Hand-over note after the depot visit

The customer is a young company that sells undercarriage inspection to metro depots. Today fitters walk the pit with a torch. The company wants a self-driving inspection robot that runs on the pit floor and carries a 3D camera on an arm. It should record the whole underside as it drives, then stop for close-ups of bogies, brakes and gearboxes from any direction.

They need the first units with depot crews soon, expect changes after that, and plan on 40 a year. This is a premium product: a missed night shift costs them more than a dearer part.

What they need:
- The pit is 1,100 mm wide. The robot may be 750 mm wide, so that a fitter can stand beside it. It must work in both directions, as there is no room to turn.
- It reaches the pit on a goods lift that takes 1.4 m of length and 250 kg.
- With the arm parked it must pass under parts that hang 1.25 m above the pit floor.
- The camera's mounting face must reach 1.5 m above the floor on the centreline, and 600 mm to either side at 1.2 m.
- Payload is 5 kg on an ISO 9409-1-50-4-M6 face, so that other tools fit later.
- It drives at 1.2 m/s or more, takes a 1:12 ramp, and clears 25 mm high spots between its wheels.
- It runs six hours at an average of 400 W with no trailing cable. The depots charge at 48 V; it must charge unattended, and also by hand.
- People work in the same pit. It must stop for them, stop if touched, and have stop buttons within reach from both sides. Nothing may drop if power fails.
- Water and oil drip from the trains, and there is brake dust everywhere.

---

**What the pit asks for**

The hard cases are the 5 kg payload at full stretch, the foot of the 1:12 ramp, and a power cut with the arm raised. I plan on 205 kg in all.

**Reaching 1.5 m and still parking low**

1. *Six axes.* Three place the camera and three aim it, so a point well within reach can be viewed from any free side. The links are 425 and 392 mm.
2. *A lift under the arm.* With the shoulder at 555 mm, the mounting face gets to 555 + 817 + 100 = 1,472 mm when it looks level or straight up, which is too low. A fixed pedestal 300 mm taller would reach, but in the same folded pose it raises the parked arm from about 1,080 to 1,380 mm, over the limit. A 300 mm lift gives 1,772 mm and keeps the low park.
3. *A well in the lid.* The base joint sinks into it. Two covers with a rubber wiper close round the mast, and a hose drains the well under the robot.
4. *Arm at one end, battery at the other.* Arm and carriage, about 33 kg at 270 mm from the axle, balance the 30 kg battery at 312 mm: 8.9 against 9.4 kg·m.

**Keeping the driven wheels on the floor**

5. *Two driven wheels in the middle, four castors.* Four steered drives would need eight motors instead of two. Six rigid wheels would leave the middle pair hanging at a ramp's foot: with castor pivots 820 mm apart, the dip is 410/12/2 = 17 mm. Each drive therefore sits on a sprung swing arm that moves 200 × sin 5.5° = 19 mm each way.
6. *Spring force.* The spring gives 262 N at a 291.5 mm lever against the wheel's 200 mm, so 382 N. The drive's own weight brings this to about 500 N per tyre, and 335 N at full droop. The ramp needs 205 × 9.81/12 = 168 N, a friction of 0.25 at full droop, or 0.29 in the direction where the thrust itself lightens the tyres. That is 8.4 N·m per wheel, against 43 rated.
7. *Both pivots lie toward the same end*, so both tyres are loaded alike in braking.

**Holding 5 kg at full stretch**

8. *Joints.* Strain wave gears with crossed-roller outputs are short and leave a hollow centre. Three large and three small joints share two sets of parts. The large motor gives 1.59 × 101 × 0.8 = 128 N·m. The gear's supplier must confirm that it carries this as a mean load and 150 N·m as a peak.

| Axis | Needed | Rated / peak |
|---|---|---|
| Shoulder | about 125 N·m | 128 / 150 |
| Elbow | about 52 N·m | 128 / 150 |
| Wrist 1 | about 11 N·m | 14 / 28 |
| Lift | 38 kg × 9.81 = 373 N | 1,000 / 2,000 N |

   The arm torques are estimates for head plus payload, still to be tested.
9. *Links.* Turned 6061 tubes plug into cast housings. Radial screws hold each spigot, and a pin clocks it.
10. *Lift.* A 20 × 5 ball screw is driven through a 2:1 belt. A ball screw runs back under load, so it has its own brake: 1.3 × 2π/0.005 = 1,630 N, even if the belt fails. Four blocks run on two rails 224 mm apart. The rails lie in milled columns, which are shimmed to the welded frame so that it cannot pull them askew.
11. *Tipping.* At full side stretch the weight shifts by 125/(205 × 9.81) = 62 mm. The sprung tyres carry about 1,000 N of it and don't resist the lean, so on the castors the shift is 125/1,011 = 124 mm. The castors touch the floor at least 155 mm from the centreline. What a sudden stop of the arm adds has still to be worked out.

**Sharing the pit with people**

12. *Two safety scanners in diagonally opposite corners* each see along one end and one side. One in the middle of each end would leave the sides blind. Elastic glue alone could let a scanner's niche work loose and leave the scanner looking the wrong way, so four screws hold each niche to its side shell as well.
13. *Contact edges* stand 45 mm out at the ends, so an upright obstacle meets them 20 mm before the charging block. Four stop buttons sit on the sides, and switching mats cover the well. The four lie only 312 mm above the floor, where a standing fitter must stoop, so a post on each side of the lid carries one more, 849 mm up. The arm controller must keep the arm 100 mm off both posts, to leave room for a hand.
14. *All brakes close without power.* A joint brake holds 2 × 101 = 202 N·m at the large outputs. A key switch releases the wheels' brakes, or one joint's at a time, for rescue.

**Cables through six turning joints**

15. A loom through every joint would twist as they turn. Instead each lead lies in one link, and slip rings join one link to the next. Supply, bus and camera lead run inside, so nothing snags on a bogie. A hanging loop feeds the lift.

**Power and bought units**

16. A 48 V, 60 Ah lithium iron phosphate battery holds 2,880 Wh, against 400 × 6 = 2,400. It slides in from the far end onto a blind-mate plug.
17. Also bought: motors, gears, bearings, brakes, guides, castors, arm controller, computer, scanners, 3D camera, and a line-scan unit that looks up through the lid.

**Making 40 a year without hard moulds**

- Frame: S235 plate, 25 mm square tube and two solid bars, cut, drilled in jigs and welded. Rivet nuts take the skin's screws, since the 2.5 mm walls are too thin to thread.
- Skin: 2 mm 5052 sheet, laser cut and bent where needed, powder coated.
- Lid: ABS with a 3 mm wall, vacuum formed on one raised tool, which asks for draft and round edges.
- Joint housings and elbow: A356, sand cast, with seats machined afterwards. One pattern serves three joints.
- Lift, swing arms and most joint insides: 6061, milled or turned; the rotor shafts are ground 42CrMo4 steel.
- Caps, camera hood, shrouds, scanner niches, stop posts: PA12, powder printed, so they can change after the first units.

**Order of assembly**

1. Weld and coat the frame; set the rivet nuts.
2. Fit castors, drivers, wheel drives and springs.
3. Build the lift aside, bolt it to the floor plate, shim it to the cross bar; fit the mudguards.
4. Slide in the battery and the electronics deck; lay the harness.
5. Fit the panels, lid, well covers and stop posts.
6. Build each joint as a cartridge, then join the arm and bolt it to the mast.
7. Test every stop function with the wheels raised.

For service, the battery door comes off alone, and the lid, once its well covers and stop posts are off, lifts over the shoulder with the lift down.

**Check against the brief**

- Width 750 mm: met, 656 over the side bumpers, with the parked arm turned lengthways.
- Recording the whole underside, and close-ups from any direction: line-scan unit, arm and 3D camera are there; coverage is to be tested.
- Both directions: met; both ends have camera, ultrasonic sensors and bumper, and the scanners cover both.
- Length 1.4 m: met, 1,190 mm. Mass 250 kg: met by estimate, 205 kg, to be weighed.
- Parked under 1.25 m: met, about 1,080 mm.
- Height 1.5 m: met, 1,772 mm. 600 mm aside at 1.2 m: met; the point lies 679 mm from the raised shoulder in the arm's plane, inside the 817 mm of the two links.
- Payload 5 kg: to be tested. With the load's centre on the mounting face, only about 3 N·m is spare at the shoulder at full stretch; a centre 60 mm further out uses that up, there and at wrist 1. The torques must be summed again from weighed parts, and the buyer asked where the later tools have their centres: further out, they need a stronger motor and gear at the shoulder and a stronger gear at wrist 1. Mounting face: met; its 6 mm pin is pressed in, so each tool needs a hole for it.
- Speed of 1.2 m/s: met, 860° a second on 200 mm wheels is 1.5 m/s. Ramp: met for travel and torque; grip on an oily floor is to be tested.
- High spots of 25 mm: met on a level floor, 32 mm under the belly plate. Missed at the top of a 1:12 ramp, where the middle sinks 17 mm, which leaves 15 mm. A question for the buyer: are there high spots at that point? If so, the body must sit 15 mm higher, which gives 30 mm there, and on taller wheels as well as castors, or the swing arms lose the travel that the ramp's foot needs.
- Six hours at 400 W: met by calculation with a new battery, 7.2 hours; one that has aged to 80% gives only 5.8. The battery must therefore be replaced at 90%, where 0.9 × 7.2 gives 6.5 hours; how much of that a cold pit takes away is to be tested, and more than 7% calls for a larger battery. Charging at 48 V: contact bars and a hand socket are there; to be tested.
- Stopping for people: missed when the arm is touched, the rest to be tested. Only the bumpers and the well's mats sense touch; the arm has no contact sensor of its own. Before release both arm and lift must sense a touch and stop the whole robot. It has to be worked out whether the motor currents show a touch clearly enough behind the 101:1 gears and the ball screw, or whether the links need a sensing skin; the contact force has to be tested and may cost arm speed. The controller must let the robot drive only with the arm parked. At a friction of 0.5 the tyres stop the robot from 1.5 m/s in about 0.55 m toward the arm's end, where braking lightens them, and in less the other way. The bumpers yield less than 45 mm, so the scanners must slow it well before contact. Oily floors need a lower speed.
- Stop buttons: three on each side, two of them 312 mm above the floor and one on its post at 849 mm, which a fitter can press standing. From beside the arm's end the high one is about 0.8 m away, so reach is to be tested.
- Holding without power: met on paper, to be tested; the brakes hold 202 N·m against 125 at the shoulder, 0.4 × 101 = 40 against 11 at wrist 1, and 1,630 N against 373 at the lift.
- Drips and dust: seals, gaskets and drain are there; to be tested.
- First units soon, and no missed night shifts: not shown. Suppliers must give delivery times, and the life of gears, slip rings and ball screw has to be worked out.
- Cost: not costed.

Trade-offs I accept:
- The slip rings are sized by a sum; a supplier must confirm them. Each covers its flange's screws, so it comes off first in service.
- The last axis turns only 180° each way.

The model does not have these changes yet: it still lacks the touch sensing in arm and lift and the controller's limits on arm and driving, and its body still sits at the lower height on the present wheels and castors.

design.py (build123d, millimetres) builds the pieces and their assembly, and ends with product, the parts list, where each made piece names the folder of its shop programs. Part 1 of 5:

FILE: design.py
"""Train undercarriage inspection robot: a wheeled body with a lift, a six-axis arm and a 3D camera head."""

import math
from dataclasses import dataclass
from functools import cache
from typing import NamedTuple

from build123d import *


# ---------------------------------------------------------------- Body
WIDTH, HEIGHT, CORNER_R = 620, 532, 80
LENGTH, CLEARANCE = 1100, 35
SKIN = 2  # sheet of shells, panels and bands
EDGE_BREAK = 0.3  # on cut edges that a hand meets
CORNER_X, CORNER_Y = WIDTH / 2 - CORNER_R, LENGTH / 2 - CORNER_R
RIM_Z, RIM_OVER, RIM_EDGE_R = 452, 7, 10
LID_WALL, LID_DRAFT, WELL_THINNING = 3, 3, 0.1
WELL_D, WELL_DEPTH, WELL_HOLE_D, WELL_DRAFT = 494, 50, 436, 5  # a finger's room round the shoulder; the lid lifts off over it with the lift down
COVER_D, COVER_HOLE_D, COVER_PCD, COVER_SCREWS = 468, 182, 453, (-70, -25, 25, 70)  # two halves close the well round the mast
WELL_SEAL_T, WIPER_GRIP = 2, 1  # rubber under the covers, and its lip's interference on the mast
WELL_NUT_HEAD = (10, 1.6)  # the covers are screwed down on their rivet nuts' heads, which sets the rubber's squeeze
MAT, MAT_LEAD = (440, 184, 4), (195, 35)  # switching mat on the covers: outside, hole, thickness; radius and angle of its lead
DRAIN_R, DRAIN_D, DRAIN_L, DRAIN_NOTCH_D, HOSE_D = 230, 9, 22, 14, 12  # the well empties through a hose, under the robot
SHELL_TOP = RIM_Z + 10
BAND_Z, BAND_START = 347, 17  # dark band: lower edge, and degrees into the corner
WINDOW_START, WINDOW_RUN, WINDOW_TOP = 10, 130, 450  # two opposite corners are open for the scanners
WINDOW_LAP, NICHE_WALL, NICHE_BACK = 10, 3, (50, -44)  # the niche behind each opening, from the corner's centre
NICHE_BOND = 0.5  # its walls stand on the shell, and leave this line of elastic glue under its flange
NICHE_SCREWS, NICHE_BOSS = [(y, z) for y in (20, 110) for z in (340, 457)], (10, 14)  # along the side from the corner's centre, and height: they hold the niche if its glue lets go
SCANNER_AT, SCANNER_D, SCANNER_H, SCANNER_Z = (48, -78), 56, 80, 428  # from the corner's centre; it hangs from its shelf, clear of the end face
SHELF_T, SCANNER_SCREWS, NICHE_PORT_X, NICHE_PORT_Z = 6, 44, 38, (396, 416, 441)
DROP_SENSOR, DROP_SLANT = (26, 50, 14), 30  # on the shelf: it meets the floor 760 ahead
UPPER_PANEL_W, UPPER_PANEL_Z = 456, 279
LOWER_PANEL_W, SEAM = 403, 1
UPPER_SCREW_Z, SHELL_SCREW_Z, SILL_SCREW_X = (311, 424), (138, 257), 92
CAMERA_AT = (-177, 372)
SLOT_AT, SLOT = (-160, 272), (48, 4)
SONAR_X, SONAR_Z, SONAR_BEZEL = 163, 221, (46, 36, 4)
BUMPER_Z, BUMPER_OUT, BUMPER_R = (33, 62), 18, 75
BUMPER_AHEAD = 45  # at the ends it trips before the charging block or a scanner is touched
LIGHT_H, LIGHT_OUT, LIGHT_RUN = 30, 13, 48
STRIP_W, STRIP_T, STRIP_RUN = 10, 2.5, 24  # LED strip under each lens
CHARGER, CHARGER_Z, CHARGER_BEVEL = (228, 125, 25), 161, (38, 9)
RECESS, RECESS_Y = (128, 68, 12), 12
CONTACT, CONTACT_Y = (110, 10, 8), (37, 18)
SOCKET_AT, SOCKET, DOCK_EYE_AT, DOCK_EYE = (-40, -5), (34, 22), (22, -5), (62, 16)
CHARGER_WALL, CHARGER_SCREWS, CONTACT_SCREWS, LUG_WINDOW = 4, (196, 93), 80, (26, 9)
FAN_AT, FAN, FAN_SCREWS = (190, 200), (80, 25), 71.5
SPEAKER_Z, SPEAKER_D, SPEAKER_SCREWS = 150, 66, 60
PANEL_THREAD = 22  # buttons, antennas and sensors sit in 22 mm control holes
ANTENNA_AT, SWITCH_AT, ISOLATOR_AT = (40, 175), (40, 300), (40, 380)  # in pairs on the deck behind the arm
STOP_AT = (322, 312)  # a stop button on the side near each corner
HIGH_STOPS, STOP_POST, STOP_FOOT, STOP_FOOT_SCREWS = [(-262, 220), (262, 220)], (48, 300, 4), (60, 90, 6), (40, 70)  # and one on a post on each side of the lid, for a standing fitter
EYE_SOCKET, EYE_HOLE_D = (10, 17, 30), 28  # for lifting and towing eyes: thread, across flats, length; its hole in the lid
GLASS, GLASS_Y = (384, 76, 4), 485  # window of the line-scan unit
LID_SCREWS, LID_WASHER = [(x, y) for x in (-280, 280) for y in (-440, 0, 440)], (15, 1.2)  # ISO 7093 washers

# ---------------------------------------------------------------- Frame
FLOOR_T, TOP_T, TUBE, TUBE_WALL, TUBE_R = 8, 4, 25, 2.5, 3
FLOOR_Z, TOP_Z = CLEARANCE + FLOOR_T, HEIGHT - LID_WALL - TOP_T
END_POST_X, END_POST_Y = 214, LENGTH / 2 - SKIN - TUBE / 2
SIDE_POST_X, SIDE_POST_Y = WIDTH / 2 - SKIN - TUBE / 2, 290
SILL_Z, RAIL_Z, RAIL_SCREW_Y, PANEL_SCREW_DROP = 75, 277.5, 95, 5  # the panels' screws lie under the middle of the end bars
RIVET_NUT = (7, 12, 5)  # M5: hole, length, depth at which its thread starts
SPINE_W, SPINE_HOLE_D = 140, 42  # the top plate bears the lid round each button
END_BAR_L, SIDE_RAIL_L, CROSS_BAR_L = 2 * END_POST_X - TUBE, 2 * SIDE_POST_Y - TUBE, 2 * SIDE_POST_X - TUBE
CASTOR_AT, CASTOR_D, CASTOR_H, CASTOR_TRAIL = (190, 410), 100, 130, 35
CASTOR_PLATE, CASTOR_SCREWS, CASTOR_ROOM_D = (85, 100, 6), (60, 80), 184
BRACKET_W, BRACKET_SPAN, BRACKET_T, BRACKET_R = 110, 204, 8, 12
CASTOR_GUARD_WALL, CASTOR_GUARD_KNEE, CASTOR_GUARD_TOP_D = 2.5, 85, 146
BATTERY, BATTERY_Y, BATTERY_HANDLE, BATTERY_HANDLE_Z = (360, 400, 118), 312, (130, 28, 12), 76
SLIDE, SLIDE_WEB, SLIDE_PLAY, SLIDE_Y, SLIDE_H = (12.7, 350, 45), 1.5, 0.5, 325, 33  # telescopic slides; the play takes up the tray's tolerance
SLIDE_SCREW_Y, BATTERY_SCREW_Y = (230, 350, 470), (180, 330, 480)
LOCK_W, LOCK_T, LOCK_H, LOCK_SCREWS, LOCK_SCREW_H = 120, 3, 27, 80, -16  # two screws hold the battery's lip to the tray
BATTERY_PLUG, BATTERY_PLUG_X, BATTERY_PLUG_SCREWS, BATTERY_PLUG_EAR = (108, 50), -78, 132, 6
BATTERY_NOSE, BATTERY_NOSE_Z = (96, 24, 10), 234  # the battery slides onto its plug
TRAY_T, TRAY_R, TRAY_Y, TRAY_LIP, TRAY_LEG_W = 3, 4, (200, 494), 58, 250
TRAY_Z = CASTOR_H + BRACKET_T
TIP_HOLE_D = 10  # in the tray, over the castors' screws
DECK_W, DECK_T, DECK_Y, DECK_SCREW_X = 376, 4, (-104, 546), 170
DECK_Z = RAIL_Z + TUBE / 2 + DECK_T
CLAMP_Z = 323

# ---------------------------------------------------------------- Running gear
WHEEL_D, WHEEL_W, TRACK, RIM_D, RIM_WALL, WEB_T, TYRE_GAP = 200, 50, 490, 160, 8, 12, 0.15
SWING_X, SWING_T, SWING_BOSS_D, SWING = 182, 32, 120, 5.5  # inner face, thickness, boss; degrees each way: 19 mm, for the foot of a 1:12 ramp
PIVOT, PIVOT_BOSS_D, PIN_D = (-200, -20), 44, 16  # from the axle, on the same side for both wheels, so that they brake alike
BUSH_D, BUSH_L, BUSH_FLANGE = 20, 15, (27, 1.5)
NOSE_L, NOSE_TOP = 110, 0
CLEVIS_GAP, CLEVIS_EAR, CLEVIS_FOOT, CLEVIS_W, CLEVIS_SCREWS = 35.2, 15, (100, 12), 44, (82, 24)
GEARBOX_D, GEARBOX_FLANGE, GEARBOX_PCD = 90, (118, 8), 109
HUB_D, HUB_Z, HUB_PCD = 63, 70, 50
SPRING_D, SPRING_WIRE, SPRING_COILS, SPRING_FREE, GUIDE_D, GUIDE_COLLAR = 29, 3.6, 26, 229, 20, (33, 3)  # 500 N under each tyre, 335 N at full droop
ARM_SLOT_Y, MOTOR_SLOT_X, MOTOR_SLOT_W, BELLY = (-85, 65), (40, 180), 96, (308, 120, 3)  # the drives dip into the floor plate; a plate closes it below
MUDGUARD, MUDGUARD_X, MUDGUARD_FOOT, MUDGUARD_R, MUDGUARD_SCREWS = (66, 236, 185), 249, 20, 3, (38, 258)

# ---------------------------------------------------------------- Lift
ARM_Y, FOOT_Z, STROKE = -270, 392, 300
MAST_D, MAST_WALL, MAST_FLAT, MAST_PCD, MAST_PORT = 176, 14, 6, 162, (24, 60)
ARM_PLATE_D, ARM_PLATE_T, ARM_PLATE_BORE = MAST_D, 15, 70  # mast, plate and shroud pass the wiper as one drum
SHROUD_WALL, SHROUD_PCD, SHROUD_LUG, SHROUD_HOLE_D = 2.5, 162, 5, 11
CARRIAGE, CARRIAGE_Z = (274, 120, 15), 52
MAST_SCREWS = [(x, y) for x in (-14, 14) for y in (14, 80, 96)]
GUIDE_X, GUIDE_H, RAIL, RAIL_Z0, RAIL_HOLES = 112, 28, (20, 15.5, 432), 44, [70 + 60 * k for k in range(7)]
BLOCK, BLOCK_SCREWS = (42, 50), 32
COLUMN, RAIL_GROOVE, SHIM = (50, 40, 434), 2, (40, 1)
RAIL_ROOM = 0.5  # the rail lies against one flank of its groove; the other stands this far off
CARRIAGE_Y = ARM_Y + MAST_D / 2 - MAST_FLAT
COLUMN_Y = CARRIAGE_Y + CARRIAGE[2] + GUIDE_H
CROSS_Y = COLUMN_Y + COLUMN[1] + SHIM[1] + TUBE / 2
SPINDLE_Y, SPINDLE_D, JOURNAL_D, LEAD = CARRIAGE_Y + CARRIAGE[2] + 40, 20, 15, 5
BEAM_W, BEAM_FRONT, BEAM_SCREW_PITCH, BEAM_DOWEL = 2 * GUIDE_X - COLUMN[0], -31, 20, (6, 14)
FOOT_BEAM_T, FOOT_BEAM_SCREWS = 25, (104, 30)
SCREW_BRAKE, SCREW_BRAKE_BORE, SCREW_BRAKE_PCD, SCREW_BRAKE_LEAD_Z = (56, 14), 17, 46, 61  # holds the arm if the belt fails
NUT_Z, NUT_D, NUT_PCD, NUT_FLANGE, NUT_BLOCK, NUT_BLOCK_SCREWS = 84, 36, 47, (60, 48, 10), (74, 64, 40), (58, 20)
BUFFER_D, BUFFER_H = 16, CARRIAGE_Z - FLOOR_Z
HEAD_BEAM_Z, HEAD_BEAM_T, MOTOR_SHELF = NUT_Z + NUT_BLOCK[2] + STROKE + BUFFER_H, 25, (76, 8)
FIXED_BEARING, FLOATING_BEARING, BEARING_LIP, FLOAT = (15, 35, 15.9), (15, 32, 9), 3.1, 1
RETAINER, RETAINER_SCREWS = (64, 40, 3), 50
BELT_CENTRES, BELT_TAKE_UP, BELT_PITCH, BELT_W, TEETH = 73.3, 5, 5, 9, (40, 20)
LIFT_MOTOR, LIFT_MOTOR_PCD, LIFT_MOTOR_PILOT, LIFT_MOTOR_SHAFT = (60, 125), 70, 50, 14  # 60 mm servo flange
GUARD, GUARD_Y, GUARD_WALL, GUARD_EAR, GUARD_SCREWS = (76, 150, 19), 37, 2, (14, 4), 90
LIMITS, LIMIT_Y, LIMIT_SCREWS = ((57, 45), (468, 0)), -14, (29, 42)  # height and slant of each sensor: it trips about 5 before the buffer
NUT_BLOCK_SINK, NUT_SINK = (11, 7), (11, 6.2)  # counterbores

# ---------------------------------------------------------------- Electrics
# Units with a foot flange: centre, size.
DRIVER_X, DRIVER_Y, DRIVER = (-85, 0, 85), 112, (74, 124, 36)
CONTROLLER_AT, CONTROLLER = (-75, 70), (200, 150, 90)
COMPUTER_AT, COMPUTER = (-50, 378), (250, 130, 70)
LINE_SCAN_AT, LINE_SCAN = (0, GLASS_Y), (270, 60, 215)
RANGEFINDER_X, RANGEFINDER = 162, (36, 64, 70)
IMU_AT, IMU = (135, 378), (44, 64, 24)
CHARGE_SWITCH_AT, CHARGE_SWITCH = (-8, -430), (100, 60, 50)
FOOT_T, FOOT_EDGE = 3, 6
IO_BOARD_AT, IO_BOARD, BOARD_T, IO_SPACER = (110, 70), (110, 130), 1.6, 10
DIN_Y, DIN_L, DIN_SCREWS = 228, 372, 356  # EN 60715 top-hat rail, 35 x 7.5
# Units on the rail: x, width, height.
DIN_UNITS = {"Main breaker": (-154, 36, 70), "Contactor": (-107, 54, 66), "Fuse block": (-51, 54, 60), "Converter 24 V": (-2, 40, 110),
             "Converter 12 V": (36, 32, 100), "Safety controller": (77, 45, 112), "Network switch": (117, 30, 95), "Router": (152, 35, 100)}
DIN_UNIT_L = 90
IO_PLUG_X, IO_PLUG_PITCH, PLUG_H = 41, 11.5, 7
IO_PLUGS = {1: ("near right light", "near right sonar", "docking", "socket pilot", "right fan", "low limit", "high limit", "far right light", "far right sonar", "right range"),
            -1: ("near left light", "near left sonar", "left fan", "far left light", "far left sonar", "left range", "battery gauge", "speaker", "bus", "supply")}
LUG_OUT, LUG_L = 10, 14
CLAMP_EYE = (17, 9)  # from the screw, and above the post
LOOM_Z, LOOM_X, BEND = 428, 272, 3.6  # lowest and outermost lane; bend radius in cable diameters

# ---------------------------------------------------------------- Arm
SHOULDER_H, UPPER_ARM, FOREARM, TOOL_REACH = 163, 425, 392, 100
UPPER_TUBE, FOREARM_TUBE = (88, 76), (62, 52)
ELBOW_SOCKET_Z, ELBOW_SIDE_X, ELBOW_TOP, ELBOW_CAP_H = -40, 64, 39, 12
ELBOW_WEB, ELBOW_PORT_D, ELBOW_CAP_PCD = 8, 50, 66
LINK_PLUG, LINK_PLUG_Z, WRIST_FUSE = (30, 40), 20, (30, 14, 12)  # in the upper tube, and under the elbow's cap
FOOT_D, FOOT_FLANGE, FOOT_PCD, FOOT_DOWEL = 149, 12, 132, 8
TOOL_D, TOOL_PCD, TOOL_RECESS, TOOL_DOWEL, TOOL_BORE = 63, 50, 31.5, 6, 20  # ISO 9409-1-50-4-M6
CAP_SLANT, CAP_WALL, BLEND_R = 10, 2.5, 3
HEAD, HEAD_R, NECK_T, HOOD = (110, 96, 54), 8, 24, (122, 122, 60)
HEAD_WALL, HEAD_FLOOR, HEAD_SEAT, HEAD_SCREWS, NECK_FLOOR, HOOD_WALL = 3, 10, 2, (96, 82), 6, 3
LENS_X, LENS_D, CAMERA_BODY, CAMERA_SCREWS = (-31, 0, 31), 24, (88, 56, 30), (64, 42)
# The pose, in degrees.
AZIMUTH, LEAN, ELBOW_BEND, WRIST_PITCH, WRIST_YAW = 22.5, -9, 105, 88, 115
PLUG_ROOM, PLUG_PEG = 12, (3, 4.1)  # free length before a plug's mouth; Micro-Fit peg's diameter and distance behind the mouth
# Plugs of a drive board, in degrees from the side socket
DRIVE_PLUGS = {"side power": 27, "tube power": 90, "motor": 135, "brake": 215, "tube bus": 225, "encoder": 270, "side bus": -27}
RATIO = 101  # 200 and 202 teeth, flexspline held
SLIP, EASY, GLUE_GAP, PRESS, SNUG, RING_FIT = 0.04, 0.1, 0.05, 0.03, 0.02, 0.01  # on the diameter; bearing rings that turn are RING_FIT tight


@dataclass(frozen=True)
class JointSize:
    """One size of joint. z runs along its axis to the cap, x to the side socket; d are diameters."""

    name: str
    drum_d: float
    stub_d: float
    side_x: float
    out_z: float
    front_z: float
    rim_z: float
    cap_z: float
    cap_r: float
    room_d: float
    socket_d: float
    spigot_l: float
    collar_d: float
    hollow_d: float
    flange_t: float
    lead_in: float
    gear_d: float
    gear_z: tuple  # output face, back of the bearing, back of the flexspline
    gear_pcd: float
    gear_screws: int
    spline_d: tuple  # pitch, outside of the output ring, its bore
    wave_z: tuple  # front, back, end of the hub
    output_pcd: float
    output_screws: int
    screw: float
    ledge_z: tuple
    ledge_d: float
    case_d: float
    case_z: float
    stator_d: tuple
    stator_z: tuple
    bearing: tuple
    rear_bearing_z: float
    shaft_d: tuple  # bore, ends, rotor seat, collar
    brake_z: tuple
    stack_screw: float
    spacers: tuple
    cap_floor: float
    tube_d: tuple
    tube_bearing: tuple
    slip_ring: tuple  # outside, thickness, rotor, screw circle
    lane_x: float
    board_d: tuple
    wire_d: tuple  # supply, motor phase

    @property
    def stack_pcd(self):
        return (self.case_d + self.stator_d[0]) / 2

    @property
    def encoder_z(self):
        return self.brake_z[1] + 4

    @property
    def read_head_z(self):
        """The top of the read head's bearing boss."""
        return self.encoder_z + self.tube_bearing[2] + 2

    @property
    def floor_z(self):
        """The floor of the output flange's hollow."""
        return self.gear_z[0] - self.flange_t

    @property
    def slip_z(self):
        """The slip ring's outer face, where the next link's leads plug in."""
        return self.floor_z - self.slip_ring[1]

    @property
    def nose_z(self):
        """The rotor shaft's front end, past its seal."""
        return self.wave_z[0] - SEAL_W - 1

    @property
    def liner_d(self):
        return self.tube_d[1] - 1

    @property
    def board_z(self):
        return self.brake_z[1] + LUG_T + self.spacers[0]

    @property
    def plug_r(self):
        return self.board_d[0] / 2 - 3.5

    @property
    def side(self):
        """The side socket's mouth, z pointing out of it."""
        return Location(Plane((self.side_x, 0, 0), x_dir=(0, 0, 1), z_dir=(1, 0, 0)))


LUG_T, SEAL_W, CORE_STOCK, LINER_WALL, SLIP_SOCKET = 1.5, 2.5, 2, 0.5, 4
END_ROOM = 0.4  # behind the rotor's rear bearing, so that the end shield's screws don't load the balls
SPIGOT_SCREWS, KEY_PROUD, PLUG_RELIEF = 12, 1.5, 16  # screws round a socket; height of its clocking pin; width of a plug's room in a cap
GASKET_T, GASKET_GAP, SEAL_GRIP = 2, 1.4, (0.6, 0.2)  # foam free and squeezed; a lip seal's interference at lip and rim
LARGE = JointSize("25", drum_d=120, stub_d=100, side_x=73, out_z=-65, front_z=-62, rim_z=44, cap_z=72, cap_r=16,
                  room_d=108, socket_d=86, spigot_l=14, collar_d=100, hollow_d=72, flange_t=8, lead_in=0.5,
                  gear_d=110, gear_z=(-55, -27, -24), gear_pcd=101, gear_screws=12, spline_d=(64, 86, 44), wave_z=(-44, -35, -28),
                  output_pcd=63, output_screws=16, screw=4, ledge_z=(-18, -6), ledge_d=88, case_d=82, case_z=20, stator_d=(69, 42), stator_z=(-12, 12),
                  bearing=(25, 37, 7), rear_bearing_z=17, shaft_d=(20, 24, 28, 32), brake_z=(26, 41), stack_screw=3, spacers=(10, 8),
                  cap_floor=5, tube_d=(18, 15), tube_bearing=(17, 23, 4), slip_ring=(70, 16, 48, 56), lane_x=3.2, board_d=(100, 22), wire_d=(3, 2.2))
SMALL = JointSize("14", drum_d=78, stub_d=70, side_x=48, out_z=-52, front_z=-50, rim_z=32, cap_z=52, cap_r=11,
                  room_d=69, socket_d=60, spigot_l=10, collar_d=64, hollow_d=50, flange_t=6, lead_in=0.3,
                  gear_d=70, gear_z=(-44, -24, -22), gear_pcd=64, gear_screws=8, spline_d=(36, 53, 24), wave_z=(-37, -31, -25),
                  output_pcd=38, output_screws=8, screw=3, ledge_z=(-17, -8), ledge_d=54, case_d=48, case_z=11, stator_d=(38, 24), stator_z=(-12, 5),
                  bearing=(17, 26, 5), rear_bearing_z=9, shaft_d=(13.75, 16, 19, 22), brake_z=(16, 27), stack_screw=2.5, spacers=(10, 6),
                  cap_floor=3, tube_d=(13, 10), tube_bearing=(12, 18, 4), slip_ring=(48, 12, 36, 42), lane_x=2.7, board_d=(62, 16), wire_d=(2, 1.5))
FOOT_H = SHOULDER_H + LARGE.out_z
TOOL_L = TOOL_REACH + SMALL.out_z

# ---------------------------------------------------------------- Threads and standard parts
PITCH = {2.5: 0.45, 3: 0.5, 4: 0.7, 5: 0.8, 6: 1, 8: 1.25, 10: 1.5}
CLEAR = {2.5: 2.9, 3: 3.4, 4: 4.5, 5: 5.5, 6: 6.6, 8: 9}
CAP_HEAD = {2.5: (4.5, 2), 3: (5.5, 2.5), 4: (7, 3), 5: (8.5, 4), 6: (10, 5), 8: (13, 6)}  # ISO 4762: head, key
BUTTON_HEAD = {4: (7.6, 2.2, 2.5), 5: (9.5, 2.75, 3), 6: (10.5, 3.3, 4)}  # ISO 7380: head, height, key
SINK, SINK_UNDER = 2.24, 0.3  # ISO 10642 heads are 2.24 d across; they lie this far under the surface
UP, DOWN, EAST, WEST, NORTH, SOUTH = (0, 0, 1), (0, 0, -1), (1, 0, 0), (-1, 0, 0), (0, 1, 0), (0, -1, 0)
ON_BASE = (Align.CENTER, Align.CENTER, Align.MIN)
HOME = Location()
TWICE = [HOME, Rot(0, 0, 180)]  # both sides and both ends share their pieces


# ================================================================ Features
class Drilled(NamedTuple):
    """A hole: mouth, direction, drill and its depth; thread and its depth; countersink; reamed size; flat floor."""

    at: tuple
    along: tuple
    d: float
    depth: float
    tap: float = 0
    tap_depth: float = 0
    sink: float = 0
    ream: float = 0
    flat: bool = False


def grid(pitch_x, pitch_y, z=0, centre=(0, 0)):
    return [(centre[0] + i * pitch_x / 2, centre[1] + k * pitch_y / 2, z) for i in (-1, 1) for k in (-1, 1)]


def polar(radius, angle, z=0):
    return (radius * math.cos(math.radians(angle)), radius * math.sin(math.radians(angle)), z)


def circle(pcd, count, z=0, start=0):
    return [polar(pcd / 2, start + 360 * k / count, z) for k in range(count)]


def frame(origin, x_dir=EAST, z_dir=UP):
    return Location(Plane(origin, x_dir=x_dir, z_dir=z_dir))


def point(place, at):
    return tuple(round(v, 4) for v in (place * Pos(at)).position)


def direction(place, way):
    return tuple(round(v, 6) for v in (place * Pos(way)).position - place.position)


def plain(d, spots, along, depth, sink=0):
    return [Drilled(at, along, d, depth, sink=sink) for at in spots]


def reamed(d, spots, along, depth):
    return [Drilled(at, along, round(d) - 0.25, depth + 1, ream=d) for at in spots]


def tapped(size, spots, along, depth):
    """Thread to depth, drilled three pitches further; through a wall, depth runs past it."""
    return [Drilled(at, along, round(size - PITCH[size], 2), depth + 3 * PITCH[size], size, depth) for at in spots]


def moved(holes, place):
    return [h._replace(at=point(place, h.at), along=direction(place, h.along)) for h in holes]


def drill(holes):
    """Cuts the holes from the part being built, with their drill points."""
    cutters = []
    for h in holes:
        r = (h.ream or h.d) / 2
        side = [(h.tap / 2, 0), (h.tap / 2, h.tap_depth), (r, h.tap_depth)] if h.tap else [(r, 0)]
        if h.sink:
            side = [(h.sink / 2 + 1, -1), (r, h.sink / 2 - r)]
        outline = [(0, side[0][1]), *side, (r, h.depth), (0, h.depth + (0 if h.flat else 0.6 * r))]
        half = Face(Wire.make_polygon([(x, 0, z) for x, z in outline]))
        cutters.append(Solid.revolve(half, 360, Axis.Z).moved(Location(Plane(h.at, z_dir=h.along))))
    add(cutters, mode=Mode.SUBTRACT)


def half_section(corners):
    """Corners (diameter, z) or (diameter, z, chamfer) as a polygon of (radius, z)."""
    spots = [Vector(c[0] / 2, c[1]) for c in corners]
    outline = []
    for k, (corner, here) in enumerate(zip(corners, spots)):
        beside = (spots[k - 1], spots[(k + 1) % len(spots)])
        outline += [here + (other - here).normalized() * corner[2] for other in beside] if len(corner) > 2 else [here]
    return [(v.X, v.Y) for v in outline]


def turned(corners, mode=Mode.ADD):
    """Revolves a half section about z into the part being built."""
    with BuildSketch(Plane.XZ) as half:
        Polygon(*half_section(corners), align=None)
    revolve(half.sketch.faces(), Axis.Z, mode=mode)


def ring(outside, bore, z0, z1, mode=Mode.ADD):
    turned([(bore, z0), (outside, z0), (outside, z1), (bore, z1)], mode)


def slab(width, length, z0, z1, radius=0, centre=(0, 0), mode=Mode.ADD):
    """Extrudes a rectangle, with round corners if it has a radius."""
    with BuildSketch(Plane.XY.offset(z0)) as outline:
        with Locations(centre):
            RectangleRounded(width, length, radius) if radius else Rectangle(width, length)
    extrude(outline.sketch, z1 - z0, mode=mode)


def discs(d, spots, z0, z1, mode=Mode.ADD):
    with Locations([(at[0], at[1], z0) for at in spots]):
        Cylinder(d / 2, z1 - z0, align=ON_BASE, mode=mode)


def hexagon(across_flats, z0, z1, mode=Mode.ADD):
    with BuildSketch(Plane.XY.offset(z0)) as outline:
        RegularPolygon(across_flats / 2, 6, major_radius=False)
    extrude(outline.sketch, z1 - z0, mode=mode)


def top_edges(part):
    return part.edges().group_by(Axis.Z)[-1]


def female(holes):
    """The threads of a bought unit's tapped holes."""
    return [{"male": False, "d": h.tap, "pitch": PITCH[h.tap], "from": h.at, "to": tuple(Vector(h.at) + Vector(h.along) * h.tap_depth)} for h in holes if h.tap]


def thread(male, d, pitch, z0, z1):
    return {"male": male, "d": d, "pitch": pitch, "from": (0, 0, z0), "to": (0, 0, z1)}


# ================================================================ Standard parts
@cache
def make_cap_screw(d, length):
    head, key = CAP_HEAD[d]
    with BuildPart() as screw:
        turned([(0, -length), (d, -length, 0.1 * d), (d, 0), (head, 0), (head, d, 0.1 * d), (0, d)])
        hexagon(key, 0.45 * d, d, Mode.SUBTRACT)
    return screw.part


@cache
def make_button_screw(d, length):
    head, height, key = BUTTON_HEAD[d]
    with BuildPart() as screw:
        turned([(0, -length), (d, -length, 0.1 * d), (d, 0), (head, 0), (head, 0.15 * height), (0.8 * head, 0.65 * height), (0.45 * head, height), (0, height)])
        hexagon(key, 0.4 * height, height, Mode.SUBTRACT)
    return screw.part


@cache
def make_countersunk_screw(d, length):
    with BuildPart() as screw:
        turned([(0, -length), (d, -length, 0.1 * d), (d, -(SINK - 1) * d / 2), (SINK * d, 0), (0, 0)])
        hexagon(CAP_HEAD[d][1] - 0.5, -0.44 * d, 0, Mode.SUBTRACT)
    return screw.part


@cache
def make_set_screw(d, length):
    with BuildPart() as screw:
        turned([(0, -length), (d, -length, 0.12 * d), (d, 0), (0, 0)])
        hexagon(d / 2, -0.4 * d, 0, Mode.SUBTRACT)
    return screw.part


@cache
def make_tapping_screw(d, length):
    with BuildPart() as screw:
        turned([(0, -length), (d, -length, 0.3 * d), (d, 0), (1.9 * d, 0), (1.9 * d, 0.7 * d, 0.25 * d), (0, 0.7 * d)])
        slab(d, 0.2 * d, 0.3 * d, d, mode=Mode.SUBTRACT)
        slab(0.2 * d, d, 0.3 * d, d, mode=Mode.SUBTRACT)
    return screw.part


@cache
def make_dowel(d, length):
    with BuildPart() as dowel:
        turned([(0, 0), (d, 0, 0.1 * d), (d, length, 0.1 * d), (0, length)])
    return dowel.part


@cache
def make_rivet_nut():
    d, length, start = RIVET_NUT
    with BuildPart() as nut:
        turned([(5.6, 0), (d, 0), (d, -length, 0.4), (5, -length), (5, -start), (5.6, -start)])
    return nut.part


@cache
def make_flanged_rivet_nut():
    with BuildPart() as nut:
        add(make_rivet_nut())
        ring(WELL_NUT_HEAD[0], 5.6, 0, WELL_NUT_HEAD[1])
    return nut.part


@cache
def make_lid_washer():
    with BuildPart() as washer:
        ring(LID_WASHER[0], 5.3, 0, LID_WASHER[1])
    return washer.part


@cache
def make_hole_plug(d, wall):
    with BuildPart() as plug:
        turned([(0, -wall), (d + 0.1, -wall, 0.5), (d + 0.1, 0), (d + 2, 0), (d + 2, 1, 0.5), (0, 1)])
    return plug.part


def race_d(bearing):
    return bearing[0] + 0.32 * (bearing[1] - bearing[0])


@cache
def make_inner_ring(bearing):
    with BuildPart() as inner:
        ring(race_d(bearing), bearing[0], 0, bearing[2])
    return inner.part


@cache
def make_outer_ring(bearing):
    bore = race_d(bearing) + 0.2
    with BuildPart() as outer:
        turned([(bore, 0), (bearing[1], 0, 0.3), (bearing[1], bearing[2], 0.3), (bore, bearing[2])])
    return outer.part


@cache
def make_spacer(d, length):
    """Hexagon spacer with a stud below and a thread above."""
    with BuildPart() as spacer:
        hexagon(d + 2, 0, length)
        ring(d, 0, -2 * d, 0)
        ring(d, 0, length - 2 * d, length, Mode.SUBTRACT)
    return spacer.part


def spacer_threads(d, length):
    return [thread(True, d, PITCH[d], 0, -2 * d), thread(False, d, PITCH[d], length, length - 2 * d)]


# ================================================================ Arm joints
def radial_spots(j, d):
    return circle(d, SPIGOT_SCREWS, -j.spigot_l / 2, 180 / SPIGOT_SCREWS)


def socket_holes(j, mouth=HOME):
    """A ring of countersunk screws holds a spigot in its socket."""
    sink = SINK * j.screw + 2 * SINK_UNDER
    return moved([Drilled(at, tuple(-Vector(at[:2]).normalized()), CLEAR[j.screw], (j.stub_d - j.socket_d) / 2 + 1, sink=sink) for at in radial_spots(j, j.stub_d)], mouth)


def spigot_holes(j, shoulder):
    """The screws' threads, and the hole of the pin that clocks the spigot."""
    wall = (j.socket_d - j.hollow_d) / 2
    threads = [tapped(j.screw, [at], tuple(-Vector(at[:2]).normalized()), wall + 2)[0] for at in radial_spots(j, j.socket_d)]
    return moved(threads + reamed(j.screw - PRESS, [(0, j.socket_d / 2, -j.spigot_l / 2)], SOUTH, wall + 1), shoulder)


def keyway(j):
    """Centre, width, length between its round ends and depth of a socket's way for the clocking pin."""
    return (0, j.socket_d / 2), j.screw + SLIP, 2 * KEY_PROUD, (j.spigot_l + j.screw + 1) / 2


def cut_keyway(j, mode=Mode.SUBTRACT):
    centre, width, length, depth = keyway(j)
    with BuildSketch() as slot:
        with Locations(centre):
            SlotCenterToCenter(length, width, rotation=90)
    extrude(slot.sketch, -depth, mode=mode)


def socket_section(j):
    """A socket's bore, from its mouth at z = 0."""
    depth = j.spigot_l + 0.5
    return [(0, 0), (j.socket_d + 2 * j.lead_in, 0), (j.socket_d, -j.lead_in), (j.socket_d, -depth), (0, -depth)]


@cache
def socket_room(j):
    with BuildPart() as room:
        turned(socket_section(j))
        cut_keyway(j, Mode.ADD)
    return room.part


def tee(drum_d, z0, z1, stub_d, side_x):
    """A drum with a stub blended into its side."""
    with BuildPart() as outside:
        ring(drum_d, 0, z0 - stub_d, z1 + stub_d)
        with BuildSketch(Plane.YZ):
            Circle(stub_d / 2)
        extrude(amount=side_x)
        fillet(outside.edges().filter_by(GeomType.BSPLINE), BLEND_R)
        ring(4 * side_x, 0, z0, z1, Mode.INTERSECT)
    return outside.part


def rim_plane(j):
    """The slanted seam between housing and cap."""
    return Plane((0, 0, j.rim_z), x_dir=(1, 0, math.tan(math.radians(CAP_SLANT))), z_dir=(-math.tan(math.radians(CAP_SLANT)), 0, 1))


def housing_core(j, beyond=0):
    """The cored room: the drum with the ledge for the gear, and the stub, which opens into it behind the ledge."""
    front, back = j.ledge_z[0] - CORE_STOCK, j.ledge_z[1]
    bore = j.gear_d - 2 * CORE_STOCK
    with BuildPart() as drum:
        turned([(0, j.front_z - beyond), (bore, j.front_z - beyond), (bore, front), (j.ledge_d, front), (j.ledge_d, back),
                (j.room_d, back), (j.room_d, j.cap_z + beyond), (0, j.cap_z + beyond)])
        fillet([e for e in drum.edges().filter_by(GeomType.CIRCLE) if e.radius > j.ledge_d / 2 + 1 and front - 1 < e.arc_center.Z < back + 1], 2)
    with BuildPart() as room:
        with BuildSketch(Plane.YZ):
            Circle(j.socket_d / 2 - CORE_STOCK)
        extrude(amount=j.side_x + beyond)
        ring(j.drum_d, 0, j.front_z, back + 3, Mode.SUBTRACT)
        add(drum.part)
    return room.part


def gear_bore_section(j):
    return [(0, j.front_z), (j.gear_d + 2 * j.lead_in, j.front_z), (j.gear_d, j.front_z + j.lead_in), (j.gear_d, j.ledge_z[0]), (0, j.ledge_z[0])]


def gear_spots(j, z):
    return circle(j.gear_pcd, j.gear_screws, z, 180 / j.gear_screws)


def housing_holes(j):
    return tapped(j.screw, gear_spots(j, j.ledge_z[0]), UP, j.ledge_z[1] - j.ledge_z[0] + 2) + socket_holes(j, j.side)


@cache
def make_housing(j):
    with BuildPart() as housing:
        add(tee(j.drum_d, j.front_z, j.cap_z, j.stub_d, j.side_x))
        split(bisect_by=rim_plane(j), keep=Keep.BOTTOM)
        add(housing_core(j), mode=Mode.SUBTRACT)
        turned(gear_bore_section(j), Mode.SUBTRACT)
        add(j.side * socket_room(j), mode=Mode.SUBTRACT)
        drill(housing_holes(j))
    return housing.part


def stack_spots(j, z, start=60):
    """Spacers stand at 60 degrees, the brake's screws between them."""
    return circle(j.stack_pcd, 3, z, start)


def cap_seat_z(j):
    return j.board_z + BOARD_T + j.spacers[1] + j.cap_floor


@cache
def make_cap(j):
    lip_d, boss_z = j.room_d - 2.4, j.board_z + BOARD_T + j.spacers[1]
    head_d = CAP_HEAD[j.stack_screw][0] + 1
    with BuildPart() as room:
        ring(lip_d - 3, 0, 0, j.cap_z - CAP_WALL)
        fillet(top_edges(room), j.cap_r - 6)
    with BuildPart() as lip:
        ring(lip_d, 0, 0, j.cap_z - j.cap_r / 2)
        split(bisect_by=rim_plane(j).offset(-2.5), keep=Keep.TOP)
    with BuildPart() as cap:
        ring(j.drum_d, 0, 0, j.cap_z)
        fillet(top_edges(cap), j.cap_r)
        split(bisect_by=rim_plane(j).offset(GASKET_GAP), keep=Keep.TOP)
        add(lip.part)
        add(room.part, mode=Mode.SUBTRACT)
        with BuildSketch():  # room for the latches of the plugs under the board
            for name in ("motor", "side power"):
                with Locations(Rot(0, 0, DRIVE_PLUGS[name])):
                    Rectangle(j.room_d / 2, PLUG_RELIEF, align=(Align.MIN, Align.CENTER))
            Circle(j.room_d / 2, mode=Mode.INTERSECT)
        extrude(amount=j.board_z, mode=Mode.SUBTRACT)
        discs(head_d + 3, stack_spots(j, 0), boss_z, j.cap_z - 1)
        discs(CLEAR[j.stack_screw], stack_spots(j, 0), boss_z, j.cap_z, Mode.SUBTRACT)
        discs(head_d, stack_spots(j, 0), cap_seat_z(j), j.cap_z, Mode.SUBTRACT)
    return cap.part


@cache
def make_cap_gasket(j):
    """A ring of closed-cell foam between rim and cap."""
    with BuildPart() as gasket:
        ring(j.drum_d, j.room_d + 1.5, 0, GASKET_T)
    return gasket.part


def flexspline_bore(j):
    return j.spline_d[0] - 1.4


def motor_case_section(j):
    """Its front boss centres it in the flexspline, and with it the wave generator."""
    _, seat_d, width = j.bearing
    pilot = flexspline_bore(j) - SNUG
    c, face, ledge, bore = j.lead_in, j.gear_z[2], j.ledge_z[0], j.stator_d[0] + GLUE_GAP
    return [(seat_d - 3, face - 2), (pilot, face - 2, c), (pilot, face), (j.gear_d - EASY, face, c), (j.gear_d - EASY, ledge, c),
            (j.case_d, ledge), (j.case_d, j.case_z, c), (bore, j.case_z, c), (bore, j.stator_z[0]), (bore - 3, j.stator_z[0]),
            (bore - 3, face + width), (seat_d + SNUG, face + width, c), (seat_d + SNUG, face), (seat_d - 3, face)]


def lead_port(j):
    """Where the stator's leads leave the motor case, behind the iron."""
    return polar(j.case_d / 2, DRIVE_PLUGS["motor"], j.stator_z[1] + 2)


def motor_case_holes(j):
    port = lead_port(j)
    return (plain(CLEAR[j.screw], gear_spots(j, j.gear_z[2]), UP, j.ledge_z[0] - j.gear_z[2] + 1)
            + tapped(j.stack_screw, stack_spots(j, j.case_z, 0), DOWN, 4.2 * j.stack_screw)
            + plain(2 * j.screw, [port], tuple(-Vector(port[:2]).normalized()), (j.case_d - j.stator_d[0]) / 2 + 1))


@cache
def make_motor_case(j):
    with BuildPart() as case:
        turned(motor_case_section(j))
        drill(motor_case_holes(j))
    return case.part


def end_shield_section(j):
    _, seat_d, width = j.bearing
    c, front, back, pilot = j.lead_in, j.rear_bearing_z, j.brake_z[0], j.stator_d[0]
    return [(seat_d + SNUG, front, c), (pilot, front, c), (pilot, j.case_z), (j.case_d, j.case_z, c), (j.case_d, back, c),
            (seat_d - 3, back), (seat_d - 3, front + width + END_ROOM), (seat_d + SNUG, front + width + END_ROOM)]


def end_shield_holes(j):
    return plain(CLEAR[j.stack_screw], stack_spots(j, j.brake_z[0], 0), DOWN, j.brake_z[0] - j.case_z + 0.2)


@cache
def make_end_shield(j):
    with BuildPart() as shield:
        turned(end_shield_section(j))
        drill(end_shield_holes(j))
    return shield.part


def rotor_shaft_section(j):
    bore, end_d, seat_d, collar_d = j.shaft_d
    c, journal = 0.3, j.bearing[0] + RING_FIT
    front, shoulder, rotor, back = j.nose_z, j.gear_z[2] + j.bearing[2], j.stator_z[0], j.brake_z[1] + 1.5
    return [(bore, front), (end_d + PRESS, front, c), (end_d + PRESS, j.wave_z[2]), (journal, j.wave_z[2], 0.2), (journal, shoulder),
            (seat_d, shoulder), (seat_d, rotor - 2), (collar_d, rotor - 2), (collar_d, rotor), (seat_d - GLUE_GAP, rotor),
            (seat_d - GLUE_GAP, j.rear_bearing_z, c), (journal, j.rear_bearing_z), (journal, j.brake_z[0] + 1, 0.2),
            (end_d + PRESS, j.brake_z[0] + 1), (end_d + PRESS, back, c), (bore, back)]


@cache
def make_rotor_shaft(j):
    with BuildPart() as shaft:
        turned(rotor_shaft_section(j))
    return shaft.part


def output_flange_section(j):
    c, face, end = j.lead_in, j.gear_z[0], j.out_z - j.spigot_l
    floor, collar, pilot, neck = j.floor_z, j.front_z + SEAL_W, j.spline_d[2] - SLIP, j.spline_d[1] - 2
    seat = j.tube_bearing[0]
    return [(j.hollow_d, end, c), (j.socket_d - SLIP, end, c), (j.socket_d - SLIP, j.out_z), (j.collar_d, j.out_z, c), (j.collar_d, collar, c),
            (neck, collar), (neck, face, c), (pilot, face), (pilot, face + 3, c), (seat, face + 3, c), (seat, floor + 2),
            (j.tube_d[1], floor + 2), (j.tube_d[1], floor, c), (j.hollow_d, floor)]


def output_spots(j, z):
    return circle(j.output_pcd, j.output_screws, z)


def slip_ring_spots(j, z):
    """Each lies between two of the output's screws."""
    return circle(j.slip_ring[3], 4, z, 180 / j.output_screws)


def output_flange_holes(j):
    return (plain(CLEAR[j.screw], output_spots(j, j.floor_z), UP, j.flange_t + 1) + spigot_holes(j, Pos(0, 0, j.out_z))
            + tapped(j.stack_screw, slip_ring_spots(j, j.floor_z), UP, j.flange_t + 1))


@cache
def make_output_flange(j):
    with BuildPart() as flange:
        turned(output_flange_section(j))
        drill(output_flange_holes(j))
    return flange.part


def centre_tube_section(j):
    """Pressed into the output flange; the rear journal carries the encoder's ring and a bearing."""
    (outside, bore), (end_d, _, width) = j.tube_d, j.tube_bearing
    front, shoulder, back = j.floor_z + 2, j.encoder_z - 2, j.encoder_z + 1 + width
    return [(bore, front), (end_d + PRESS, front, 0.3), (end_d + PRESS, j.gear_z[0] + 4), (outside, j.gear_z[0] + 4), (outside, shoulder),
            (end_d + RING_FIT, shoulder), (end_d + RING_FIT, back, 0.3), (bore, back)]


@cache
def make_centre_tube(j):
    with BuildPart() as tube:
        turned(centre_tube_section(j))
    return tube.part


@cache
def make_drive_board(j):
    """Bare board; the notch lets the camera's lead pass to the side socket."""
    with BuildPart() as board:
        with BuildSketch():
            Circle(j.board_d[0] / 2)
            Circle(j.board_d[1] / 2, mode=Mode.SUBTRACT)
            with Locations((j.board_d[0] / 2 - 1, 0)):
                Circle(5, mode=Mode.SUBTRACT)
            with Locations(stack_spots(j, 0)):
                Circle(j.stack_screw / 2 + 0.1, mode=Mode.SUBTRACT)
            if j is SMALL:
                with Locations(polar(j.board_d[1] / 2 + PLUG_ROOM + PLUG_PEG[1], DRIVE_PLUGS["tube power"])):
                    Circle(PLUG_PEG[0] / 2, mode=Mode.SUBTRACT)
        extrude(amount=BOARD_T)
    return board.part


# ---------------------------------------------------------------- Bought parts of a joint
def roller_row(j, play):
    """Half section of the crossed rollers, on the output ring's outside."""
    d, z, half = j.spline_d[1], j.gear_z[0] + 1.6 * j.screw, 0.8 * j.screw + play
    return [(d - 2 * half, z), (d, z - half), (d + 2 * half, z), (d, z + half)]


@cache
def make_gear_case(j):
    """Outer ring of the crossed-roller bearing, with its rollers."""
    with BuildPart() as case:
        ring(j.gear_d - SLIP, j.spline_d[1] + 0.4, j.gear_z[0], j.gear_z[1])
        turned(roller_row(j, 0))
        discs(CLEAR[j.screw], gear_spots(j, 0), j.gear_z[0], j.gear_z[1], Mode.SUBTRACT)
    return case.part


def circular_spline_holes(j):
    return tapped(j.screw, output_spots(j, j.gear_z[0]), UP, j.wave_z[0] - j.gear_z[0])


@cache
def make_circular_spline(j):
    """Inner ring of the crossed-roller bearing, with the rigid toothed ring: the output."""
    pitch_d, outside, bore = j.spline_d
    with BuildPart() as spline:
        turned([(bore, j.gear_z[0]), (outside, j.gear_z[0]), (outside, j.wave_z[1]), (pitch_d + 0.2, j.wave_z[1]),
                (pitch_d + 0.2, j.wave_z[0] - 0.8), (bore, j.wave_z[0] - 0.8)])
        turned(roller_row(j, 0.05), Mode.SUBTRACT)
        discs(j.screw, output_spots(j, 0), j.gear_z[0], j.wave_z[0], Mode.SUBTRACT)
    return spline.part


@cache
def make_flexspline(j):
    pitch_d, bore = j.spline_d[0], flexspline_bore(j)
    with BuildPart() as hat:
        turned([(bore, j.wave_z[0]), (pitch_d, j.wave_z[0]), (pitch_d, j.gear_z[1]), (j.gear_d - SLIP, j.gear_z[1]),
                (j.gear_d - SLIP, j.gear_z[2]), (bore, j.gear_z[2])])
        discs(CLEAR[j.screw], gear_spots(j, 0), j.gear_z[1], j.gear_z[2], Mode.SUBTRACT)
    return hat.part


@cache
def make_wave_generator(j):
    front, back, hub = j.wave_z
    bore, outside = j.shaft_d[1], j.spline_d[0] - 1.6
    with BuildPart() as wave:
        turned([(bore, front), (outside, front), (outside, back), (bore + 5, back), (bore + 5, hub), (bore, hub)])
    return wave.part


@cache
def make_stator(j):
    (outside, bore), (front, back) = j.stator_d, j.stator_z
    with BuildPart() as stator:
        ring(outside, bore, front, back)
        turned([(bore + 2, front - 3, 1), (outside - 4, front - 3, 1), (outside - 4, back + 3, 1), (bore + 2, back + 3, 1)])
    return stator.part


@cache
def make_lead_bush(j):
    """Lines the port of the stator's leads."""
    d, wall = 2 * j.screw, (j.case_d - j.stator_d[0]) / 2
    with BuildPart() as bush:
        turned([(d - 0.7, 0.8), (d + 3, 0.8), (d + 3, 0), (d + 0.05, 0), (d + 0.05, 0.5 - wall), (d - 0.7, 0.5 - wall)])
    return bush.part


@cache
def make_rotor(j):
    with BuildPart() as rotor:
        ring(j.stator_d[1] - 1, j.shaft_d[2], *j.stator_z)
    return rotor.part


def brake_holes(j):
    return tapped(j.stack_screw, stack_spots(j, j.brake_z[1]), DOWN, 2 * j.stack_screw)


@cache
def make_brake(j):
    """Pressure plate and magnet body, with the slot in which the disc runs."""
    front, back = j.brake_z
    with BuildPart() as brake:
        ring(j.case_d, j.shaft_d[1] + 6, front, back)
        ring(j.stack_pcd - 7, 0, front + 2, front + 4.5, Mode.SUBTRACT)
        discs(CLEAR[j.stack_screw], stack_spots(j, 0, 0), front, back, Mode.SUBTRACT)
        drill(brake_holes(j))
    return brake.part


@cache
def make_brake_disc(j):
    front, back = j.brake_z
    with BuildPart() as disc:
        ring(j.shaft_d[1] + 5, j.shaft_d[1], front + 1, back - 2)
        ring(j.stack_pcd - 8, j.shaft_d[1], front + 2.1, front + 4.4)
    return disc.part


@cache
def make_motor_encoder_ring(j):
    bore, back = j.shaft_d[1] + PRESS + GLUE_GAP, j.brake_z[1]
    with BuildPart() as track:
        turned([(bore, back - 2), (bore + 5, back - 2), (bore + 5, back + 0.5), (bore + 13, back + 0.5), (bore + 13, j.encoder_z),
                (bore + 6, j.encoder_z), (bore + 6, back + 1.5), (bore, back + 1.5)])
    return track.part


@cache
def make_output_encoder_ring(j):
    """Its hub is the shoulder of the centre tube's bearing."""
    bore = j.tube_bearing[0] + RING_FIT + SNUG
    with BuildPart() as track:
        ring(j.shaft_d[1] + 5, bore, j.encoder_z - 2, j.encoder_z)
        ring(race_d(j.tube_bearing), bore, j.encoder_z, j.encoder_z + 1)
    return track.part


@cache
def make_read_head(j):
    """Reads both rings, and holds the centre tube's bearing; three lugs lie under the spacers."""
    base, bore, seat_d = j.brake_z[1], j.shaft_d[1] + 15, j.tube_bearing[1] + SNUG
    with BuildPart() as head:
        with BuildSketch(Plane.XY.offset(base)):
            with PolarLocations(j.stack_pcd / 4, 3, 60):
                SlotCenterToCenter(j.stack_pcd / 2, 2 * j.stack_screw)
        extrude(amount=LUG_T)
        ring(bore + 3, 0, base, j.encoder_z + 2)
        ring(seat_d + 4, 0, base, j.read_head_z)
        ring(seat_d, 0, base, j.read_head_z - 0.8, Mode.SUBTRACT)
        ring(j.liner_d + GLUE_GAP, 0, base, j.read_head_z, Mode.SUBTRACT)
        ring(bore, 0, base, j.encoder_z + 0.6, Mode.SUBTRACT)
        discs(CLEAR[j.stack_screw], stack_spots(j, 0), base, base + LUG_T, Mode.SUBTRACT)
    return head.part


def lip_seal(shaft_d, bore_d, front):
    lip, rim, mid = shaft_d - SEAL_GRIP[0], bore_d + SEAL_GRIP[1], (shaft_d + bore_d) / 2
    turned([(lip, front), (rim, front), (rim, front + SEAL_W), (mid, front + SEAL_W), (mid, front + 1), (lip, front + 1)])


@cache
def make_lip_seal(j):
    with BuildPart() as seal:
        lip_seal(j.collar_d, j.gear_d, j.front_z)
    return seal.part


@cache
def make_input_seal(j):
    """Between the output ring and the rotor shaft: keeps the gear's grease from brake, encoders and board."""
    with BuildPart() as seal:
        lip_seal(j.shaft_d[1], j.spline_d[2], j.nose_z + 0.4)
    return seal.part

@cache
def make_cable_liner(j):
    """Stands still with the board, carries the leads to the slip ring and holds its rotor."""
    outside, bore, end, top = j.liner_d, j.liner_d - 2 * LINER_WALL, j.floor_z - SLIP_SOCKET + 0.5, j.read_head_z
    with BuildPart() as liner:
        turned([(bore, end), (outside, end, 0.2), (outside, top), (outside + 5, top), (outside + 5, top + LINER_WALL), (bore, top + LINER_WALL, 0.3)])
    return liner.part


def slip_rotor_section(j, play):
    """A platter with twelve tracks on its two faces: two for the supply, two for CAN, eight for Ethernet."""
    rotor_d, hub_d = j.slip_ring[2] + 2 * play, j.liner_d + 3 + 2 * play
    bottom, top = j.slip_z + 2 - play, j.floor_z - j.screw - 1 + play
    return [(0, bottom), (rotor_d, bottom), (rotor_d, top), (hub_d, top), (hub_d, j.floor_z - 0.1 + play), (0, j.floor_z - 0.1 + play)]


def slip_ring_seat_z(j):
    return j.slip_z + 2 * j.stack_screw


@cache
def make_slip_ring(j):
    """Turns with the output flange, so that no lead is twisted; its face has the sockets, and its back clears the output's screws."""
    with BuildPart() as case:
        ring(j.slip_ring[0], 0, j.slip_z, j.floor_z)
        turned(slip_rotor_section(j, 0.1), Mode.SUBTRACT)
        discs(CAP_HEAD[j.screw][0] + 1, output_spots(j, 0), j.floor_z - j.screw - 0.3, j.floor_z, Mode.SUBTRACT)
        discs(CLEAR[j.stack_screw], slip_ring_spots(j, 0), j.slip_z, j.floor_z, Mode.SUBTRACT)
        discs(CAP_HEAD[j.stack_screw][0] + 0.3, slip_ring_spots(j, 0), j.slip_z, slip_ring_seat_z(j), Mode.SUBTRACT)
    return case.part


@cache
def make_slip_rotor(j):
    with BuildPart() as rotor:
        turned(slip_rotor_section(j, 0))
        ring(j.liner_d - SLIP, 0, j.floor_z - SLIP_SOCKET, j.floor_z, Mode.SUBTRACT)
    return rotor.part


# ================================================================ Arm links
def foot_section():
    j, bottom = LARGE, -FOOT_H
    bore = j.socket_d - 2 * CORE_STOCK
    return [(bore, bottom, 1), (FOOT_D, bottom, 1), (FOOT_D, bottom + FOOT_FLANGE, 1), (j.stub_d + 14, bottom + FOOT_FLANGE), (j.stub_d, bottom + 3 * FOOT_FLANGE),
            (j.stub_d, 0, j.lead_in), (j.socket_d, 0, j.lead_in), (j.socket_d, -j.spigot_l - 0.5), (bore, -j.spigot_l - 0.5)]


def foot_dowel_spots(z):
    return circle(FOOT_PCD, 2, z, 30)


def foot_holes():
    top = FOOT_FLANGE - FOOT_H
    return plain(CLEAR[8], circle(FOOT_PCD, 4, top), DOWN, FOOT_FLANGE + 1) + reamed(FOOT_DOWEL + 0.03, foot_dowel_spots(-FOOT_H), UP, FOOT_FLANGE + 1) + socket_holes(LARGE)


@cache
def make_foot():
    with BuildPart() as foot:
        turned(foot_section())
        cut_keyway(LARGE)
        drill(foot_holes())
    return foot.part


UPPER_TUBE_L, FOREARM_TUBE_L = UPPER_ARM - 2 * LARGE.side_x, FOREARM - ELBOW_SIDE_X - SMALL.side_x


def link_tube_section(j, tube, length):
    """length lies between the shoulders; a spigot stands out at each end."""
    c, spigot_d, (outside, bore) = j.lead_in, j.socket_d - SLIP, tube
    return [(bore, -j.spigot_l), (spigot_d, -j.spigot_l, c), (spigot_d, 0), (outside, 0), (outside, length),
            (spigot_d, length), (spigot_d, length + j.spigot_l, c), (bore, length + j.spigot_l)]


def link_shoulders(length):
    return [HOME, frame((0, 0, length), z_dir=DOWN)]


def link_tube_holes(j, length):
    return [hole for shoulder in link_shoulders(length) for hole in spigot_holes(j, shoulder)]


@cache
def make_upper_tube():
    with BuildPart() as tube:
        turned(link_tube_section(LARGE, UPPER_TUBE, UPPER_TUBE_L))
        drill(link_tube_holes(LARGE, UPPER_TUBE_L))
    return tube.part


@cache
def make_link_plug():
    """Joins the shoulder's leads to the elbow's; its foot is glued to the upper tube's bore."""
    (d, length), bore = LINK_PLUG, UPPER_TUBE[1] - GLUE_GAP
    with BuildPart() as plug:
        ring(d, 0, 0, length)
        slab(bore / 2, d / 2, 0, length, centre=(bore / 4, 0))
        ring(bore, 0, 0, length, Mode.INTERSECT)
    return plug.part


@cache
def make_forearm_tube():
    with BuildPart() as tube:
        turned(link_tube_section(SMALL, FOREARM_TUBE, FOREARM_TUBE_L))
        drill(link_tube_holes(SMALL, FOREARM_TUBE_L))
    return tube.part


ELBOW_MOUTH, ELBOW_SIDE = frame((0, 0, ELBOW_SOCKET_Z), z_dir=DOWN), frame((ELBOW_SIDE_X, 0, 0), UP, EAST)


def elbow_core(beyond=0):
    bore, web = LARGE.socket_d - 2 * CORE_STOCK, ELBOW_TOP - ELBOW_WEB
    with BuildPart() as room:
        ring(bore, 0, ELBOW_SOCKET_Z - beyond, web)
        fillet(top_edges(room), 3)
        ring(ELBOW_PORT_D, 0, web, ELBOW_TOP + beyond)
        with BuildSketch(Plane.YZ):
            Circle(SMALL.socket_d / 2 - CORE_STOCK)
        extrude(amount=ELBOW_SIDE_X + beyond)
    return room.part


def elbow_cap_spots(z):
    return circle(ELBOW_CAP_PCD, 3, z, 90)


def elbow_mouth_holes():
    """The two that would lie under the forearm's stub are left out."""
    return socket_holes(LARGE, ELBOW_MOUTH)[1:-1]


def elbow_holes():
    return elbow_mouth_holes() + socket_holes(SMALL, ELBOW_SIDE) + tapped(3, elbow_cap_spots(ELBOW_TOP), DOWN, ELBOW_WEB + 1)


@cache
def make_elbow():
    with BuildPart() as elbow:
        add(tee(LARGE.stub_d, ELBOW_SOCKET_Z, ELBOW_TOP, SMALL.stub_d, ELBOW_SIDE_X))
        add(elbow_core(), mode=Mode.SUBTRACT)
        add([ELBOW_MOUTH * socket_room(LARGE), ELBOW_SIDE * socket_room(SMALL)], mode=Mode.SUBTRACT)
        drill(elbow_holes())
    return elbow.part


ELBOW_CAP_SEAT, ELBOW_CAP_ROOM = 5, 7


@cache
def make_elbow_cap():
    """A low dome with a crease across it."""
    r = LARGE.stub_d / 2
    with BuildPart() as dome:
        with BuildSketch(Plane.XZ):
            with BuildLine():
                Polyline((0, ELBOW_CAP_H), (0, ELBOW_CAP_ROOM), (r - 24, ELBOW_CAP_ROOM), (r - 24, 0), (r, 0), (r, 2))
                RadiusArc((r, 2), (r - 7, ELBOW_CAP_H - 3), -7)
                RadiusArc((r - 7, ELBOW_CAP_H - 3), (0, ELBOW_CAP_H), -310)
            make_face()
        revolve(axis=Axis.Z)
    with BuildPart() as crease:
        slab(2 * r - 16, 3, ELBOW_CAP_H - 4, ELBOW_CAP_H + 1)
        add(Pos(0, 0, -1.2) * dome.part, mode=Mode.SUBTRACT)
    with BuildPart() as cap:
        add(dome.part)
        add(crease.part, mode=Mode.SUBTRACT)
        discs(CLEAR[3], elbow_cap_spots(0), 0, ELBOW_CAP_H, Mode.SUBTRACT)
        discs(CAP_HEAD[3][0] + 1, elbow_cap_spots(0), ELBOW_CAP_SEAT, ELBOW_CAP_H, Mode.SUBTRACT)
    return cap.part


@cache
def make_wrist_fuse():
    """Guards the thin wires and plugs of forearm and wrists."""
    with BuildPart() as holder:
        slab(WRIST_FUSE[0], WRIST_FUSE[1], -WRIST_FUSE[2], 0, 3)
    return holder.part


def tool_flange_section():
    j, face = SMALL, -TOOL_L
    c, socket = 0.5, -j.spigot_l - 0.5
    return [(TOOL_BORE, face + 6), (TOOL_RECESS, face + 6), (TOOL_RECESS, face, c), (TOOL_D - SLIP, face, c), (TOOL_D - SLIP, face + 12), (j.stub_d, face + 18),
            (j.stub_d, 0, c), (j.socket_d, 0, j.lead_in), (j.socket_d, socket), (j.socket_d - 4, socket), (j.socket_d - 4, face + 18), (TOOL_BORE, face + 18, c)]


def tool_flange_holes():
    return tapped(6, circle(TOOL_PCD, 4, -TOOL_L, 45), UP, 10) + reamed(TOOL_DOWEL - PRESS, circle(TOOL_PCD, 1, -TOOL_L), UP, 7) + socket_holes(SMALL)


@cache
def make_tool_flange():
    with BuildPart() as flange:
        turned(tool_flange_section())
        cut_keyway(SMALL)
        drill(tool_flange_holes())
    return flange.part


# ================================================================ Camera head: z looks at the train, y is up
HEAD_POCKET_R, LAMP_PORT = 26, 34
